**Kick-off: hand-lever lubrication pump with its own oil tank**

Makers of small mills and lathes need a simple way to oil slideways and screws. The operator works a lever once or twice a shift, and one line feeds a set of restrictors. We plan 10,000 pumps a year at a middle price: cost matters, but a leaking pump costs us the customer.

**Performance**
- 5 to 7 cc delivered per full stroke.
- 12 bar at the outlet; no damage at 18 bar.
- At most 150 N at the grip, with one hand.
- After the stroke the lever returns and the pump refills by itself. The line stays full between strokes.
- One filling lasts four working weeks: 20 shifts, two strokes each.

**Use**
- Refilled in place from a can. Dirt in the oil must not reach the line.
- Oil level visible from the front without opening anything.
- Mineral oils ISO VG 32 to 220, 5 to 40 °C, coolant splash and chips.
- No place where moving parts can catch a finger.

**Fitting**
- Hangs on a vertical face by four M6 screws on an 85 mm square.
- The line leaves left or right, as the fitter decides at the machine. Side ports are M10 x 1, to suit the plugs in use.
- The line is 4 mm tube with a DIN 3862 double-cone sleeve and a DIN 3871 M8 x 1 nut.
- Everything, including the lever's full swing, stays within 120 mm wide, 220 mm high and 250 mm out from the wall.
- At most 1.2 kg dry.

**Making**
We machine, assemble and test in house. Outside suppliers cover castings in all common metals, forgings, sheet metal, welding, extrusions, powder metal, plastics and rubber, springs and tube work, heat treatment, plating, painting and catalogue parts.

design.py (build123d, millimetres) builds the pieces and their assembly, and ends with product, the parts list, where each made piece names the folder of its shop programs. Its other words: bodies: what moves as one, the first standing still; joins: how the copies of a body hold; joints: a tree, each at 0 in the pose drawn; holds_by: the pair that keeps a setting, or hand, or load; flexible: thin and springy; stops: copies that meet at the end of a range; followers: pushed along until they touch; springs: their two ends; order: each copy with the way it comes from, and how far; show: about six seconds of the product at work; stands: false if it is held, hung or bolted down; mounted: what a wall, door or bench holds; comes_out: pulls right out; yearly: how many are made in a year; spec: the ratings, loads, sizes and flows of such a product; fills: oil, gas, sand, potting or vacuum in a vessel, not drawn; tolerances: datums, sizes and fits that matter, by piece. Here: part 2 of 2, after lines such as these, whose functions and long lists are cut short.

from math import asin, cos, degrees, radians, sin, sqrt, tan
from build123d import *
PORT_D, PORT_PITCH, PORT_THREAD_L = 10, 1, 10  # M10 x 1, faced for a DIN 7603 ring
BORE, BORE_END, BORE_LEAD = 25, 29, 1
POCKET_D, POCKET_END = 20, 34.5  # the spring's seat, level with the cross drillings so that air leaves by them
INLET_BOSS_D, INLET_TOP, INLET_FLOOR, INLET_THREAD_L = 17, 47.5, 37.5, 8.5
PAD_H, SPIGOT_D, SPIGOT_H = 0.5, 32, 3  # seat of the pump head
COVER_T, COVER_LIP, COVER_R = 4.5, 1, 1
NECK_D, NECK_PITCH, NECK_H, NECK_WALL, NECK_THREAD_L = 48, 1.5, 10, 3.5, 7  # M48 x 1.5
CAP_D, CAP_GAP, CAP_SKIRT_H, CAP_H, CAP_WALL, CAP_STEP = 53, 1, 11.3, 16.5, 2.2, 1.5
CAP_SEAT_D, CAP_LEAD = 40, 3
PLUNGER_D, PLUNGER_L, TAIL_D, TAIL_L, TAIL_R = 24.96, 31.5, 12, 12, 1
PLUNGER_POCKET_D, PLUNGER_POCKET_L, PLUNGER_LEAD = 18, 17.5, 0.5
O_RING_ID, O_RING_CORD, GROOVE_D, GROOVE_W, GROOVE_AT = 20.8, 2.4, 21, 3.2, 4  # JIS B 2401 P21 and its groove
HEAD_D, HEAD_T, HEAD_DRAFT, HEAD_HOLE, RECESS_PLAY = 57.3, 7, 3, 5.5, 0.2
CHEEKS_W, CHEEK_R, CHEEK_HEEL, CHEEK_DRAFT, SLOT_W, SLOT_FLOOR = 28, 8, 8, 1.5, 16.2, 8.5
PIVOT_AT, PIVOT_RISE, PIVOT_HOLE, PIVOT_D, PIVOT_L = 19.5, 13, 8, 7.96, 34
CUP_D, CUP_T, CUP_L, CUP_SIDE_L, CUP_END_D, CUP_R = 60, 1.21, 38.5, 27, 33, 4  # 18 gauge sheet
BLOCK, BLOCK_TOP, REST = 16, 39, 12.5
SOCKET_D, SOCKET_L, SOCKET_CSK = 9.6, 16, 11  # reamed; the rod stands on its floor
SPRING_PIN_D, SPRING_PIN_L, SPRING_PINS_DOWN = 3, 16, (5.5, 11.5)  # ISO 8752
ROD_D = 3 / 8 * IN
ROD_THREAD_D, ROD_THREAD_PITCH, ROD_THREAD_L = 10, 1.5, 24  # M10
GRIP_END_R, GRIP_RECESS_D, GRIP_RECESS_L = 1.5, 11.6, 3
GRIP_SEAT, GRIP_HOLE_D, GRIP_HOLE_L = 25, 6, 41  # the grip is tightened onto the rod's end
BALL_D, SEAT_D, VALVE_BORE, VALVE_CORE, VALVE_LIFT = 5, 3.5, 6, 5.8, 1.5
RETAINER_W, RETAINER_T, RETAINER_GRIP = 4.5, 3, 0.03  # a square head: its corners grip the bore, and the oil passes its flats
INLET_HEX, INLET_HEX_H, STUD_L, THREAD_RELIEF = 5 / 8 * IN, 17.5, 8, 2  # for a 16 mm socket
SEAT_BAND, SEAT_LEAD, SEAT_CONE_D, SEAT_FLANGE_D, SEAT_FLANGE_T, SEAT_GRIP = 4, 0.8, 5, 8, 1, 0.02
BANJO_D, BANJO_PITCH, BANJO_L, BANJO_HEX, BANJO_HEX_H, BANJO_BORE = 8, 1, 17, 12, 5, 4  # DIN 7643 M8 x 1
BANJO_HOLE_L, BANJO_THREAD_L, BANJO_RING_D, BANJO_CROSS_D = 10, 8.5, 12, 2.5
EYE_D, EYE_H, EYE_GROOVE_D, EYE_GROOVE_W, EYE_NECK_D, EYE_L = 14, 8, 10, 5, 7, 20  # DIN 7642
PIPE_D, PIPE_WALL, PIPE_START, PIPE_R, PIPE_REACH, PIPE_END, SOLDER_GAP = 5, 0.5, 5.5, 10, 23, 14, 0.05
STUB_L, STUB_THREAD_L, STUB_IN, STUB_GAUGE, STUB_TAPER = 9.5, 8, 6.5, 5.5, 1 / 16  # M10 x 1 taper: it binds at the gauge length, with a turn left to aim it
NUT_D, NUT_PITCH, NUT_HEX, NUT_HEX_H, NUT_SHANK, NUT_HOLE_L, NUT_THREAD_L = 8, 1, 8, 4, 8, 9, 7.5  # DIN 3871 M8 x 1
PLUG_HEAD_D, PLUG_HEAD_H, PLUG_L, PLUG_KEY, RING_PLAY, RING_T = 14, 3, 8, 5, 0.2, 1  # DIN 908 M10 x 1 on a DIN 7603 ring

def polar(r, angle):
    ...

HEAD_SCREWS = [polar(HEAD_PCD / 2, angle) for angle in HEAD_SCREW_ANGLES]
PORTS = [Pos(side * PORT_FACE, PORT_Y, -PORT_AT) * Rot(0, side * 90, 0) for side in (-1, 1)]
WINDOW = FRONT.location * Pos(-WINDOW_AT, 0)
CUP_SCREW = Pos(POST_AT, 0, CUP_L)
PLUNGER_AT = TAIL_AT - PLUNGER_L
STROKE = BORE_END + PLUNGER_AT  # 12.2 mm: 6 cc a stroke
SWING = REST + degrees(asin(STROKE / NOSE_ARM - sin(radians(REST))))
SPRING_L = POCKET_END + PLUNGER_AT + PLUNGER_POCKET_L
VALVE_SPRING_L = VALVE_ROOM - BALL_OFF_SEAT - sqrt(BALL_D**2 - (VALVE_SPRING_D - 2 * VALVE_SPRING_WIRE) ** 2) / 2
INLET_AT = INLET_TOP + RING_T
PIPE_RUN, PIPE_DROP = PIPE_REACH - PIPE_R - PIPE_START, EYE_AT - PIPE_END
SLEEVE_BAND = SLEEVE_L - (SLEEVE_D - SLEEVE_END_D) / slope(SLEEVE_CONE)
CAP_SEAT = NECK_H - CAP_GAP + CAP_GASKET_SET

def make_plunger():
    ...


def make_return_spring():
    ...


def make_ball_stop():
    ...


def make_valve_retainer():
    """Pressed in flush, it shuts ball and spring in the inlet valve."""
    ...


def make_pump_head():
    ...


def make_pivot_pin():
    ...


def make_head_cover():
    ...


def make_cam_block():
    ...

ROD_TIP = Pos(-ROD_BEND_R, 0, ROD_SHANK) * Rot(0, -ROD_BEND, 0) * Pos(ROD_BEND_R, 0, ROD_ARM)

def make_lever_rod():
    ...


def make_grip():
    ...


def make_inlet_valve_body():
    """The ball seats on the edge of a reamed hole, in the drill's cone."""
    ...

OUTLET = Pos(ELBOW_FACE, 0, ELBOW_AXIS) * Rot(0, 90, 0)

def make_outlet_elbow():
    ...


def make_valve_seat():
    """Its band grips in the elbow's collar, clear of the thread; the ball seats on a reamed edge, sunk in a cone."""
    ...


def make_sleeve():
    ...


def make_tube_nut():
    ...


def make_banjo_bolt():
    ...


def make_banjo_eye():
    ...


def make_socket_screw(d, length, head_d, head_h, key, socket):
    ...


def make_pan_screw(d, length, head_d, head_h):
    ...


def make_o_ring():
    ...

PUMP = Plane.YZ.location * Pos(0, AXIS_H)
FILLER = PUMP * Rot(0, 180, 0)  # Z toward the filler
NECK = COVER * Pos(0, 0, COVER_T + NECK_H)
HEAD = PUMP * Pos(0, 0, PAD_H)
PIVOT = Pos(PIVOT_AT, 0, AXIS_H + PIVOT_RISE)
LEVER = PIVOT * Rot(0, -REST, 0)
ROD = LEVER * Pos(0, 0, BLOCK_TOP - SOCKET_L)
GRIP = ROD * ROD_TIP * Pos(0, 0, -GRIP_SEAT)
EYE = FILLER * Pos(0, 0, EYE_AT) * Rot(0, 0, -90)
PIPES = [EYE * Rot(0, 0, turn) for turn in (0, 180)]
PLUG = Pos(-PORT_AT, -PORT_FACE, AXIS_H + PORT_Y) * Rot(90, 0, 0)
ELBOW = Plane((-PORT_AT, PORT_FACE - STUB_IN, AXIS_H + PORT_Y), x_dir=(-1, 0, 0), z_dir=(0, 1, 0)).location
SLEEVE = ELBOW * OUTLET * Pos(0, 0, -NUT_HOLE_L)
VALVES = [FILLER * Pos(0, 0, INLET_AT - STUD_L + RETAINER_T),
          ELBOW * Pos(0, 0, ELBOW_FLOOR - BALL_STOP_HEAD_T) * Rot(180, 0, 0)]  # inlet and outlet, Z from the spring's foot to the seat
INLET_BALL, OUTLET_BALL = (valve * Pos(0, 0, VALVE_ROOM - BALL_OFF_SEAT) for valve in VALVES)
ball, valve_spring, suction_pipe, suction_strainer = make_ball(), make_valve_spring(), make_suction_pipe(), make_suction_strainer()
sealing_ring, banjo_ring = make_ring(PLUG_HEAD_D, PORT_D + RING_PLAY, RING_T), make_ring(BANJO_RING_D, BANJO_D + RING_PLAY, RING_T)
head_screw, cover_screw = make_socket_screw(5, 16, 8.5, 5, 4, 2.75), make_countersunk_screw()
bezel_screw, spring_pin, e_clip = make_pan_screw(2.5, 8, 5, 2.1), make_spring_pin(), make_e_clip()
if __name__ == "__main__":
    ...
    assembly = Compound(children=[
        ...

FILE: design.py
        PUMP * Pos(0, 0, -POCKET_END) * make_return_spring(),  # Return spring-1
        PUMP * Pos(0, 0, PLUNGER_AT) * make_plunger(),  # Plunger-1
        PUMP * Pos(0, 0, PLUNGER_AT + GROOVE_AT + GROOVE_W / 2) * make_o_ring(),  # Plunger O-ring-1
        HEAD * make_pump_head(),  # Pump head-1
        *[HEAD * Pos(x, y, HEAD_T) * head_screw for x, y in HEAD_SCREWS],  # Head screw
        PIVOT * Rot(90, 0, 0) * make_pivot_pin(),  # Pivot pin-1
        *[PIVOT * Rot(turn, 0, 180) * Pos(0, 0, CHEEKS_W / 2 + 0.05) * e_clip for turn in (90, -90)],  # E-clip
        HEAD * make_head_cover(),  # Head cover-1
        HEAD * CUP_SCREW * make_pan_screw(3, 6, 5.6, 2.4),  # Head cover screw-1
        LEVER * make_cam_block(),  # Cam block-1
        ROD * make_lever_rod(),  # Lever rod-1
        *[LEVER * Pos(0, 0, BLOCK_TOP - down) * Rot(90, 0, 90) * spring_pin for down in SPRING_PINS_DOWN],  # Spring pin
        GRIP * make_grip(),  # Grip-1
        VALVES[0] * make_valve_retainer(),  # Valve retainer-1
        VALVES[1] * make_ball_stop(),  # Ball stop-1
        *[valve * valve_spring for valve in VALVES],  # Valve spring
        *[place * ball for place in (INLET_BALL, OUTLET_BALL)],  # Valve ball
        FILLER * Pos(0, 0, INLET_TOP) * sealing_ring,  # Sealing ring-1
        FILLER * Pos(0, 0, INLET_AT) * make_inlet_valve_body(),  # Inlet valve body-1
        EYE * make_banjo_eye(),  # Banjo eye-1
        *[EYE * Pos(0, 0, z) * banjo_ring for z in (-EYE_H / 2 - RING_T, EYE_H / 2)],  # Banjo ring
        EYE * Pos(0, 0, EYE_H / 2 + RING_T) * make_banjo_bolt(),  # Banjo bolt-1
        *[pipe * suction_pipe for pipe in PIPES],  # Suction pipe
        *[pipe * Pos(PIPE_REACH, 0, -PIPE_DROP) * suction_strainer for pipe in PIPES],  # Suction strainer
        ELBOW * make_outlet_elbow(),  # Outlet elbow-1
        ELBOW * make_valve_seat(),  # Valve seat-1
        SLEEVE * make_sleeve(),  # Sleeve-1
        SLEEVE * Pos(0, 0, SLEEVE_BAND + NUT_SHANK) * make_tube_nut(),  # Tube nut-1
        PLUG * sealing_ring,  # Sealing ring-2
        PLUG * Pos(0, 0, RING_T) * make_socket_screw(PORT_D, PLUG_L, PLUG_HEAD_D, PLUG_HEAD_H, PLUG_KEY, 5),  # Port plug-1
    ])


def point(place, x=0, y=0, z=0):
    return list((place * Pos(x, y, z)).position)


def way(place):
    return list(Plane(place).z_dir)


def made(name, material, finish, **more):
    return {name: {"folder": name.lower().replace(" ", "_"), "material": material, "finish": finish, **more}}


def thread(male, d, pitch, place, z0, z1):
    return {"male": male, "d": d, "pitch": pitch, "from": point(place, z=z0), "to": point(place, z=z1)}


def put(names, direction, travel):
    return {"put": names if isinstance(names, list) else [names], "from": direction, "travel": travel}


def copies(name, count):
    return [f"{name}-{k + 1}" for k in range(count)]


OWN = Location()
TO_FILLER, TO_HEAD, TO_FRONT, TO_PLUG, TO_ELBOW = [-1, 0, 0], [1, 0, 0], way(PUMP * WINDOW), [0, -1, 0], [0, 1, 0]
TO_WALL, TO_LEVER = [0, 0, -1], [0, 0, 1]
RATED_BAR = 14.7

product = {
    "name": "Hand-lever lubrication pump",
    "yearly": 10000,
    "pieces": {
        **made("Tank body", "aluminium A380", "silver paint", threads=[
            thread(False, PORT_D, PORT_PITCH, OWN, -INLET_TOP, INLET_THREAD_L - INLET_TOP),
            *[thread(False, PORT_D, PORT_PITCH, port, 0, -PORT_THREAD_L) for port in PORTS]]),
        **made("Top cover", "aluminium A380", "silver paint", threads=[thread(True, NECK_D, NECK_PITCH, OWN, COVER_T + NECK_H, COVER_T + NECK_H - NECK_THREAD_L)]),
        **made("Cover gasket", "rubber NBR", "black rubber"),
        **made("Filler cap", "PP", "#c4c6c8 plastic", threads=[thread(False, NECK_D, NECK_PITCH, OWN, CAP_LEAD, CAP_SEAT)]),
        **made("Cap gasket", "rubber NBR", "black rubber"),
        **made("Strainer frame", "PP", "#f0ecdc plastic"),
        **made("Window gasket", "rubber NBR", "black rubber"),
        **made("Window lens", "copolyester", "clear"),
        **made("Bezel", "ABS", "black plastic"),
        **made("Rating plate", "PET", "black plastic"),
        **made("Inspection label", "PET", "white plastic"),
        **made("Plunger", "steel C45", "blackened steel"),
        **made("Return spring", "spring steel", "blackened steel"),
        **made("Pump head", "aluminium A380", "aluminium"),
        **made("Pivot pin", "case-hardening steel 16MnCr5", "blackened steel"),
        **made("Head cover", "steel DC01", "chrome"),
        **made("Cam block", "case-hardening steel 16MnCr5", "zinc steel"),
        **made("Lever rod", "steel C45", "chrome", threads=[thread(True, ROD_THREAD_D, ROD_THREAD_PITCH, ROD_TIP, 0, -ROD_THREAD_L)]),
        **made("Grip", "bakelite", "black plastic", threads=[thread(False, ROD_THREAD_D, ROD_THREAD_PITCH, OWN, GRIP_RECESS_L, GRIP_SEAT)]),
        **made("Valve spring", "stainless steel 304", "stainless steel"),
        **made("Ball stop", "brass C360", "brass"),
        **made("Valve retainer", "brass C360", "brass"),
        **made("Inlet valve body", "brass C360", "brass", threads=[
            thread(True, PORT_D, PORT_PITCH, OWN, -STUD_L, -THREAD_RELIEF), thread(False, BANJO_D, BANJO_PITCH, OWN, INLET_HEX_H, INLET_HEX_H - BANJO_THREAD_L)]),
        **made("Suction pipe", "brass C260", "brass"),
        **made("Outlet elbow", "brass CW617N", "brass", threads=[
            {**thread(True, PORT_D, PORT_PITCH, OWN, 0, STUB_THREAD_L), "taper": "1:16"}, thread(False, NUT_D, NUT_PITCH, OUTLET, 0, -NUT_THREAD_L)]),
        **made("Valve seat", "brass C360", "brass"),
        "Sleeve": {"bought": "double-cone sleeve DIN 3862 for 4 mm tube, brass", "material": "brass", "finish": "brass", "grams": 0.6},
        "Tube nut": {"bought": "tube nut DIN 3871 M8x1 for 4 mm tube, hexagon 8, brass", "material": "brass", "finish": "brass", "grams": 3.4,
                     "threads": [thread(True, NUT_D, NUT_PITCH, OWN, -NUT_SHANK, -THREAD_RELIEF)]},
        "Banjo bolt": {"bought": "banjo bolt DIN 7643 M8x1 x 17, hexagon 12, cold-drawn steel", "material": "free-cutting steel 11SMnPb30", "finish": "zinc steel", "grams": 9,
                       "threads": [thread(True, BANJO_D, BANJO_PITCH, OWN, -BANJO_L, -EYE_H)]},
        "Banjo eye": {"bought": "double solder banjo eye DIN 7642 for M8 and 5 mm tube, brass", "material": "brass", "finish": "brass", "grams": 6},
        "Banjo ring": {"bought": "flat sealing ring DIN 7603 8 x 12 x 1, copper, for M8", "material": "copper, annealed", "finish": "copper", "grams": 0.54},
        "Strainer mesh": {"bought": "wire mesh cup 26 x 45, 100 mesh", "material": "stainless steel 304", "finish": "stainless steel", "grams": 3},
        "Suction strainer": {"bought": "gauze thimble strainer 10 x 14 for 5 mm tube", "material": "brass", "finish": "brass", "grams": 3},
        "Port plug": {"bought": "screw plug DIN908 M10x1, steel, hexagon socket 5", "material": "mild steel S235", "finish": "zinc steel", "grams": 7.3,
                      "threads": [thread(True, PORT_D, PORT_PITCH, OWN, -1.5, -PLUG_L)]},
        "Sealing ring": {"bought": "flat sealing ring DIN 7603 10 x 14 x 1, copper, for M10", "material": "copper, annealed", "finish": "copper", "grams": 0.64},
        "Spring pin": {"bought": "slotted spring pin ISO 8752 3 x 16, heavy duty, 6.32 kN", "material": "spring steel", "finish": "blackened steel",
                       "grams": 0.53, "flexible": True},
        "Plunger O-ring": {"bought": "ORING 20.8x2.4", "material": "rubber NBR"},
        "Valve ball": {"bought": "BALL 5"},
        "E-clip": {"bought": "DIN6799 6"},
        "Head screw": {"bought": "ISO4762 M5x16"},
        "Cover screw": {"bought": "ISO10642 M3x10"},
        "Bezel screw": {"bought": "ISO7045 M2.5x8", "finish": "zinc steel"},
        "Head cover screw": {"bought": "ISO7045 M3x6"},
    },
    "bodies": {
        "frame": ["Tank body-1"],
        "lever": ["Cam block-1", "Lever rod-1", "Grip-1", *copies("Spring pin", 2)],
        "plunger": ["Plunger-1", "Plunger O-ring-1"],
        "inlet ball": ["Valve ball-1"],
        "outlet ball": ["Valve ball-2"],
        "cap": ["Filler cap-1"],  # its gasket comes off with it, and the filler strainer then lifts out
    },
    "joins": [  # the tube nut crimps the sleeve only on the user's tube
        *[[pin, piece, "press"] for pin in copies("Spring pin", 2) for piece in ("Cam block-1", "Lever rod-1")],
        ["Valve seat-1", "Outlet elbow-1", "press"],
        ["Valve retainer-1", "Inlet valve body-1", "press"],
        ["Outlet elbow-1", "Tank body-1", "glue"],  # anaerobic sealant in the taper thread
        *[[f"Suction pipe-{k}", piece, "solder"] for k in (1, 2) for piece in ("Banjo eye-1", f"Suction strainer-{k}")],  # soft solder
        ["Strainer frame-1", "Strainer mesh-1", "overmould"],
        *[[label, "Tank body-1", "glue"] for label in ("Rating plate-1", "Inspection label-1")],
    ],
    "joints": [
        {"name": "lever", "type": "hinge", "on": "frame", "moves": "lever", "at": point(PIVOT), "axis": [0, 1, 0], "range": [0, SWING]},
        {"name": "plunger", "type": "slide", "on": "frame", "moves": "plunger", "at": point(PUMP), "axis": TO_FILLER, "range": [0, STROKE]},
        {"name": "filler cap", "type": "screw", "on": "frame", "moves": "cap", "at": point(NECK), "axis": TO_FILLER, "pitch": NECK_PITCH,
         "range": [0, 360 * (NECK_H - CAP_GAP - CAP_LEAD) / NECK_PITCH], "comes_out": True, "holds_by": ["Filler cap-1", "Cap gasket-1"]},
        {"name": "inlet valve", "type": "slide", "on": "frame", "moves": "inlet ball", "at": point(INLET_BALL), "axis": TO_HEAD,
         "range": [0, VALVE_LIFT], "holds_by": "load"},
        {"name": "outlet valve", "type": "slide", "on": "frame", "moves": "outlet ball", "at": point(OUTLET_BALL), "axis": TO_ELBOW,
         "range": [0, VALVE_LIFT], "holds_by": "load"},
    ],
    "followers": [{"joint": "plunger", "between": ["Plunger-1", "Cam block-1"], "toward": -1}],
    "stops": [
        {"joint": "lever", "at": 0, "between": ["Cam block-1", "Pump head-1"]},
        {"joint": "plunger", "at": STROKE, "between": ["Plunger-1", "Tank body-1"]},
        {"joint": "inlet valve", "at": 0, "between": ["Valve ball-1", "Inlet valve body-1"]},
        {"joint": "outlet valve", "at": 0, "between": ["Valve ball-2", "Valve seat-1"]},
        {"joint": "inlet valve", "at": VALVE_LIFT, "between": ["Valve ball-1", "Valve retainer-1"]},
        {"joint": "outlet valve", "at": VALVE_LIFT, "between": ["Valve ball-2", "Ball stop-1"]},
    ],
    "springs": [
        {"copy": "Return spring-1", "from": ["frame", point(PUMP, z=-POCKET_END)], "to": ["plunger", point(PUMP, z=SPRING_L - POCKET_END)]},
        *[{"copy": copy, "from": ["frame", point(valve)], "to": [body, point(valve, z=VALVE_SPRING_L)]}
          for copy, valve, body in zip(copies("Valve spring", 2), VALVES, ("inlet ball", "outlet ball"))],
    ],
    "order": [
        {"group": "suction line", "steps": [{"put": ["Banjo eye-1"]}, put("Suction pipe-1", TO_WALL, 10), put("Suction pipe-2", TO_LEVER, 10),
                                            put(copies("Suction strainer", 2), TO_HEAD, 10)]},
        {"group": "inlet valve", "steps": [{"put": ["Inlet valve body-1"]}, *[put(name, TO_HEAD, 20) for name in (
            "Valve ball-1", "Valve spring-1", "Valve retainer-1")]]},  # a tap on each ball coins its seat
        {"put": ["Tank body-1"]},
        *[put(name, TO_FILLER, 120) for name in ("Sealing ring-1", "@inlet valve", "Banjo ring-1", "@suction line", "Banjo ring-2", "Banjo bolt-1")],
        put("Return spring-1", TO_HEAD, 50),
        {"group": "plunger", "steps": [{"put": ["Plunger-1"]}, put("Plunger O-ring-1", TO_FILLER, 10)]},
        put("@plunger", TO_HEAD, 30),
        put("Pump head-1", TO_HEAD, 20),  # pressed down against the return spring
        put(copies("Head screw", 4), TO_HEAD, 40),
        put("Cam block-1", TO_HEAD, 40),  # nose and pivot are greased
        put("Pivot pin-1", TO_PLUG, 40),
        put(copies("E-clip", 2), TO_HEAD, 20),
        put("Head cover-1", TO_HEAD, 50),  # its open slot slides over the block's neck
        put("Head cover screw-1", TO_HEAD, 10),
        *[put(names, TO_FRONT, 15) for names in ("Window gasket-1", "Window lens-1", "Bezel-1", copies("Bezel screw", 4), "Rating plate-1")],
        put("Inspection label-1", TO_PLUG, 15),
        {"group": "cover", "steps": [{"put": ["Top cover-1"]}, put("Cover gasket-1", TO_HEAD, 10)]},
        *[put(names, TO_FILLER, 25) for names in ("@cover", copies("Cover screw", 4))],
        {"group": "outlet valve", "steps": [{"put": ["Outlet elbow-1"]}, *[put(name, TO_PLUG, 30) for name in (
            "Ball stop-1", "Valve spring-2", "Valve ball-2", "Valve seat-1")]]},
        put("@outlet valve", TO_ELBOW, 15),  # with sealant, on until it binds and points the right way
        *[put(name, TO_FILLER, 15) for name in ("Sleeve-1", "Tube nut-1")],
        *[put(name, TO_PLUG, 15) for name in ("Sealing ring-2", "Port plug-1")],
        put("Lever rod-1", way(ROD), 25),
        put(copies("Spring pin", 2), TO_PLUG, 20),
        put("Grip-1", way(GRIP), 30),
        {"group": "filler strainer", "steps": [{"put": ["Strainer mesh-1"]}, put("Strainer frame-1", TO_HEAD, 55)]},
        put("@filler strainer", TO_FILLER, 55),
        *[put(name, TO_FILLER, 15) for name in ("Cap gasket-1", "Filler cap-1")],
    ],
    "show": 2 * [
        {"move": {"outlet valve": VALVE_LIFT}, "seconds": 0.1},
        {"move": {"lever": SWING}, "seconds": 1.4},
        {"move": {"outlet valve": 0}, "seconds": 0.1},
        {"move": {"inlet valve": VALVE_LIFT}, "seconds": 0.1},
        {"move": {"lever": 0}, "seconds": 1.2},
        {"move": {"inlet valve": 0}, "seconds": 0.1},
    ],
    "stands": False,
    "mounted": ["Tank body-1"],
    "fills": [{"in": "Tank body-1", "of": "mineral oil", "litres": 0.35}],
    "tolerances": {
        "Tank body": {"general": "ISO 2768-mK", "datums": [[0, CUP_D / 2 - 2, PAD_H], [SPIGOT_D / 2, 0, PAD_H + 1]],
                      "features": [{"at": [BORE / 2, 0, -BORE_END / 2], "size": "H8", "position": 0.1, "ra": 0.8}]},
        "Plunger": {"general": "ISO 2768-mK", "features": [{"at": [PLUNGER_D / 2, 0, PLUNGER_POCKET_L], "size": "js7", "ra": 0.4}]},
        "Pivot pin": {"general": "ISO 2768-mK", "features": [{"at": [PIVOT_D / 2, 0, 0], "size": "js7", "ra": 0.4}]},
        "Outlet elbow": {"general": "ISO 2768-mK", "features": [{"at": [VALVE_BORE / 2, 0, STUB_L + 2], "size": "H7"}]},
        "Valve seat": {"general": "ISO 2768-mK", "features": [{"at": [(VALVE_BORE + SEAT_GRIP) / 2, 0, STUB_L + 2], "size": "js6"}]},
        "Inlet valve body": {"general": "ISO 2768-mK", "features": [{"at": [VALVE_BORE / 2, 0, 1 - STUD_L], "size": "H7"}]},
        "Valve retainer": {"general": "ISO 2768-mK", "features": [{"at": [*polar((VALVE_BORE + RETAINER_GRIP) / 2, 45), -RETAINER_T / 2], "size": "js7"}]},
        "Cam block": {"general": "ISO 2768-mK", "datums": [[0, 0, BLOCK_TOP - SOCKET_L], [SOCKET_D / 2, 0, BLOCK_TOP - 3]],
                      "features": [{"at": [0, BLOCK / 2 - 1, BLOCK_TOP - down], "position": 0.1} for down in SPRING_PINS_DOWN]},
        "Lever rod": {"general": "ISO 2768-mK", "datums": [[0, 0, 0], [ROD_D / 2, 0, 2]],
                      "features": [{"at": [0, 0, SOCKET_L - down], "d": SPRING_PIN_D, "position": 0.1} for down in SPRING_PINS_DOWN]},
    },
    "spec": {
        "grams": 1000,
        "mates": [["Tank body-1", "holes 85"], ["Tank body-1", "M10x1"]],
        "work": [{"drive": "lever", "by": "hand", "out": "plunger", "travel": 12.2, "newtons": 720}],
        "loads": [{"joint": "lever", "newtons": 150}],
        "flows": [{"of": "oil", "bar": RATED_BAR, "in": point(EYE, PIPE_REACH, 0, 3 - PIPE_DROP), "out": point(SLEEVE, z=NUT_SHANK),
                   "open": {"inlet valve": VALVE_LIFT, "outlet valve": VALVE_LIFT}, "shut": {"inlet valve": 0, "outlet valve": 0}, "bore": 2.5}],
    },
}
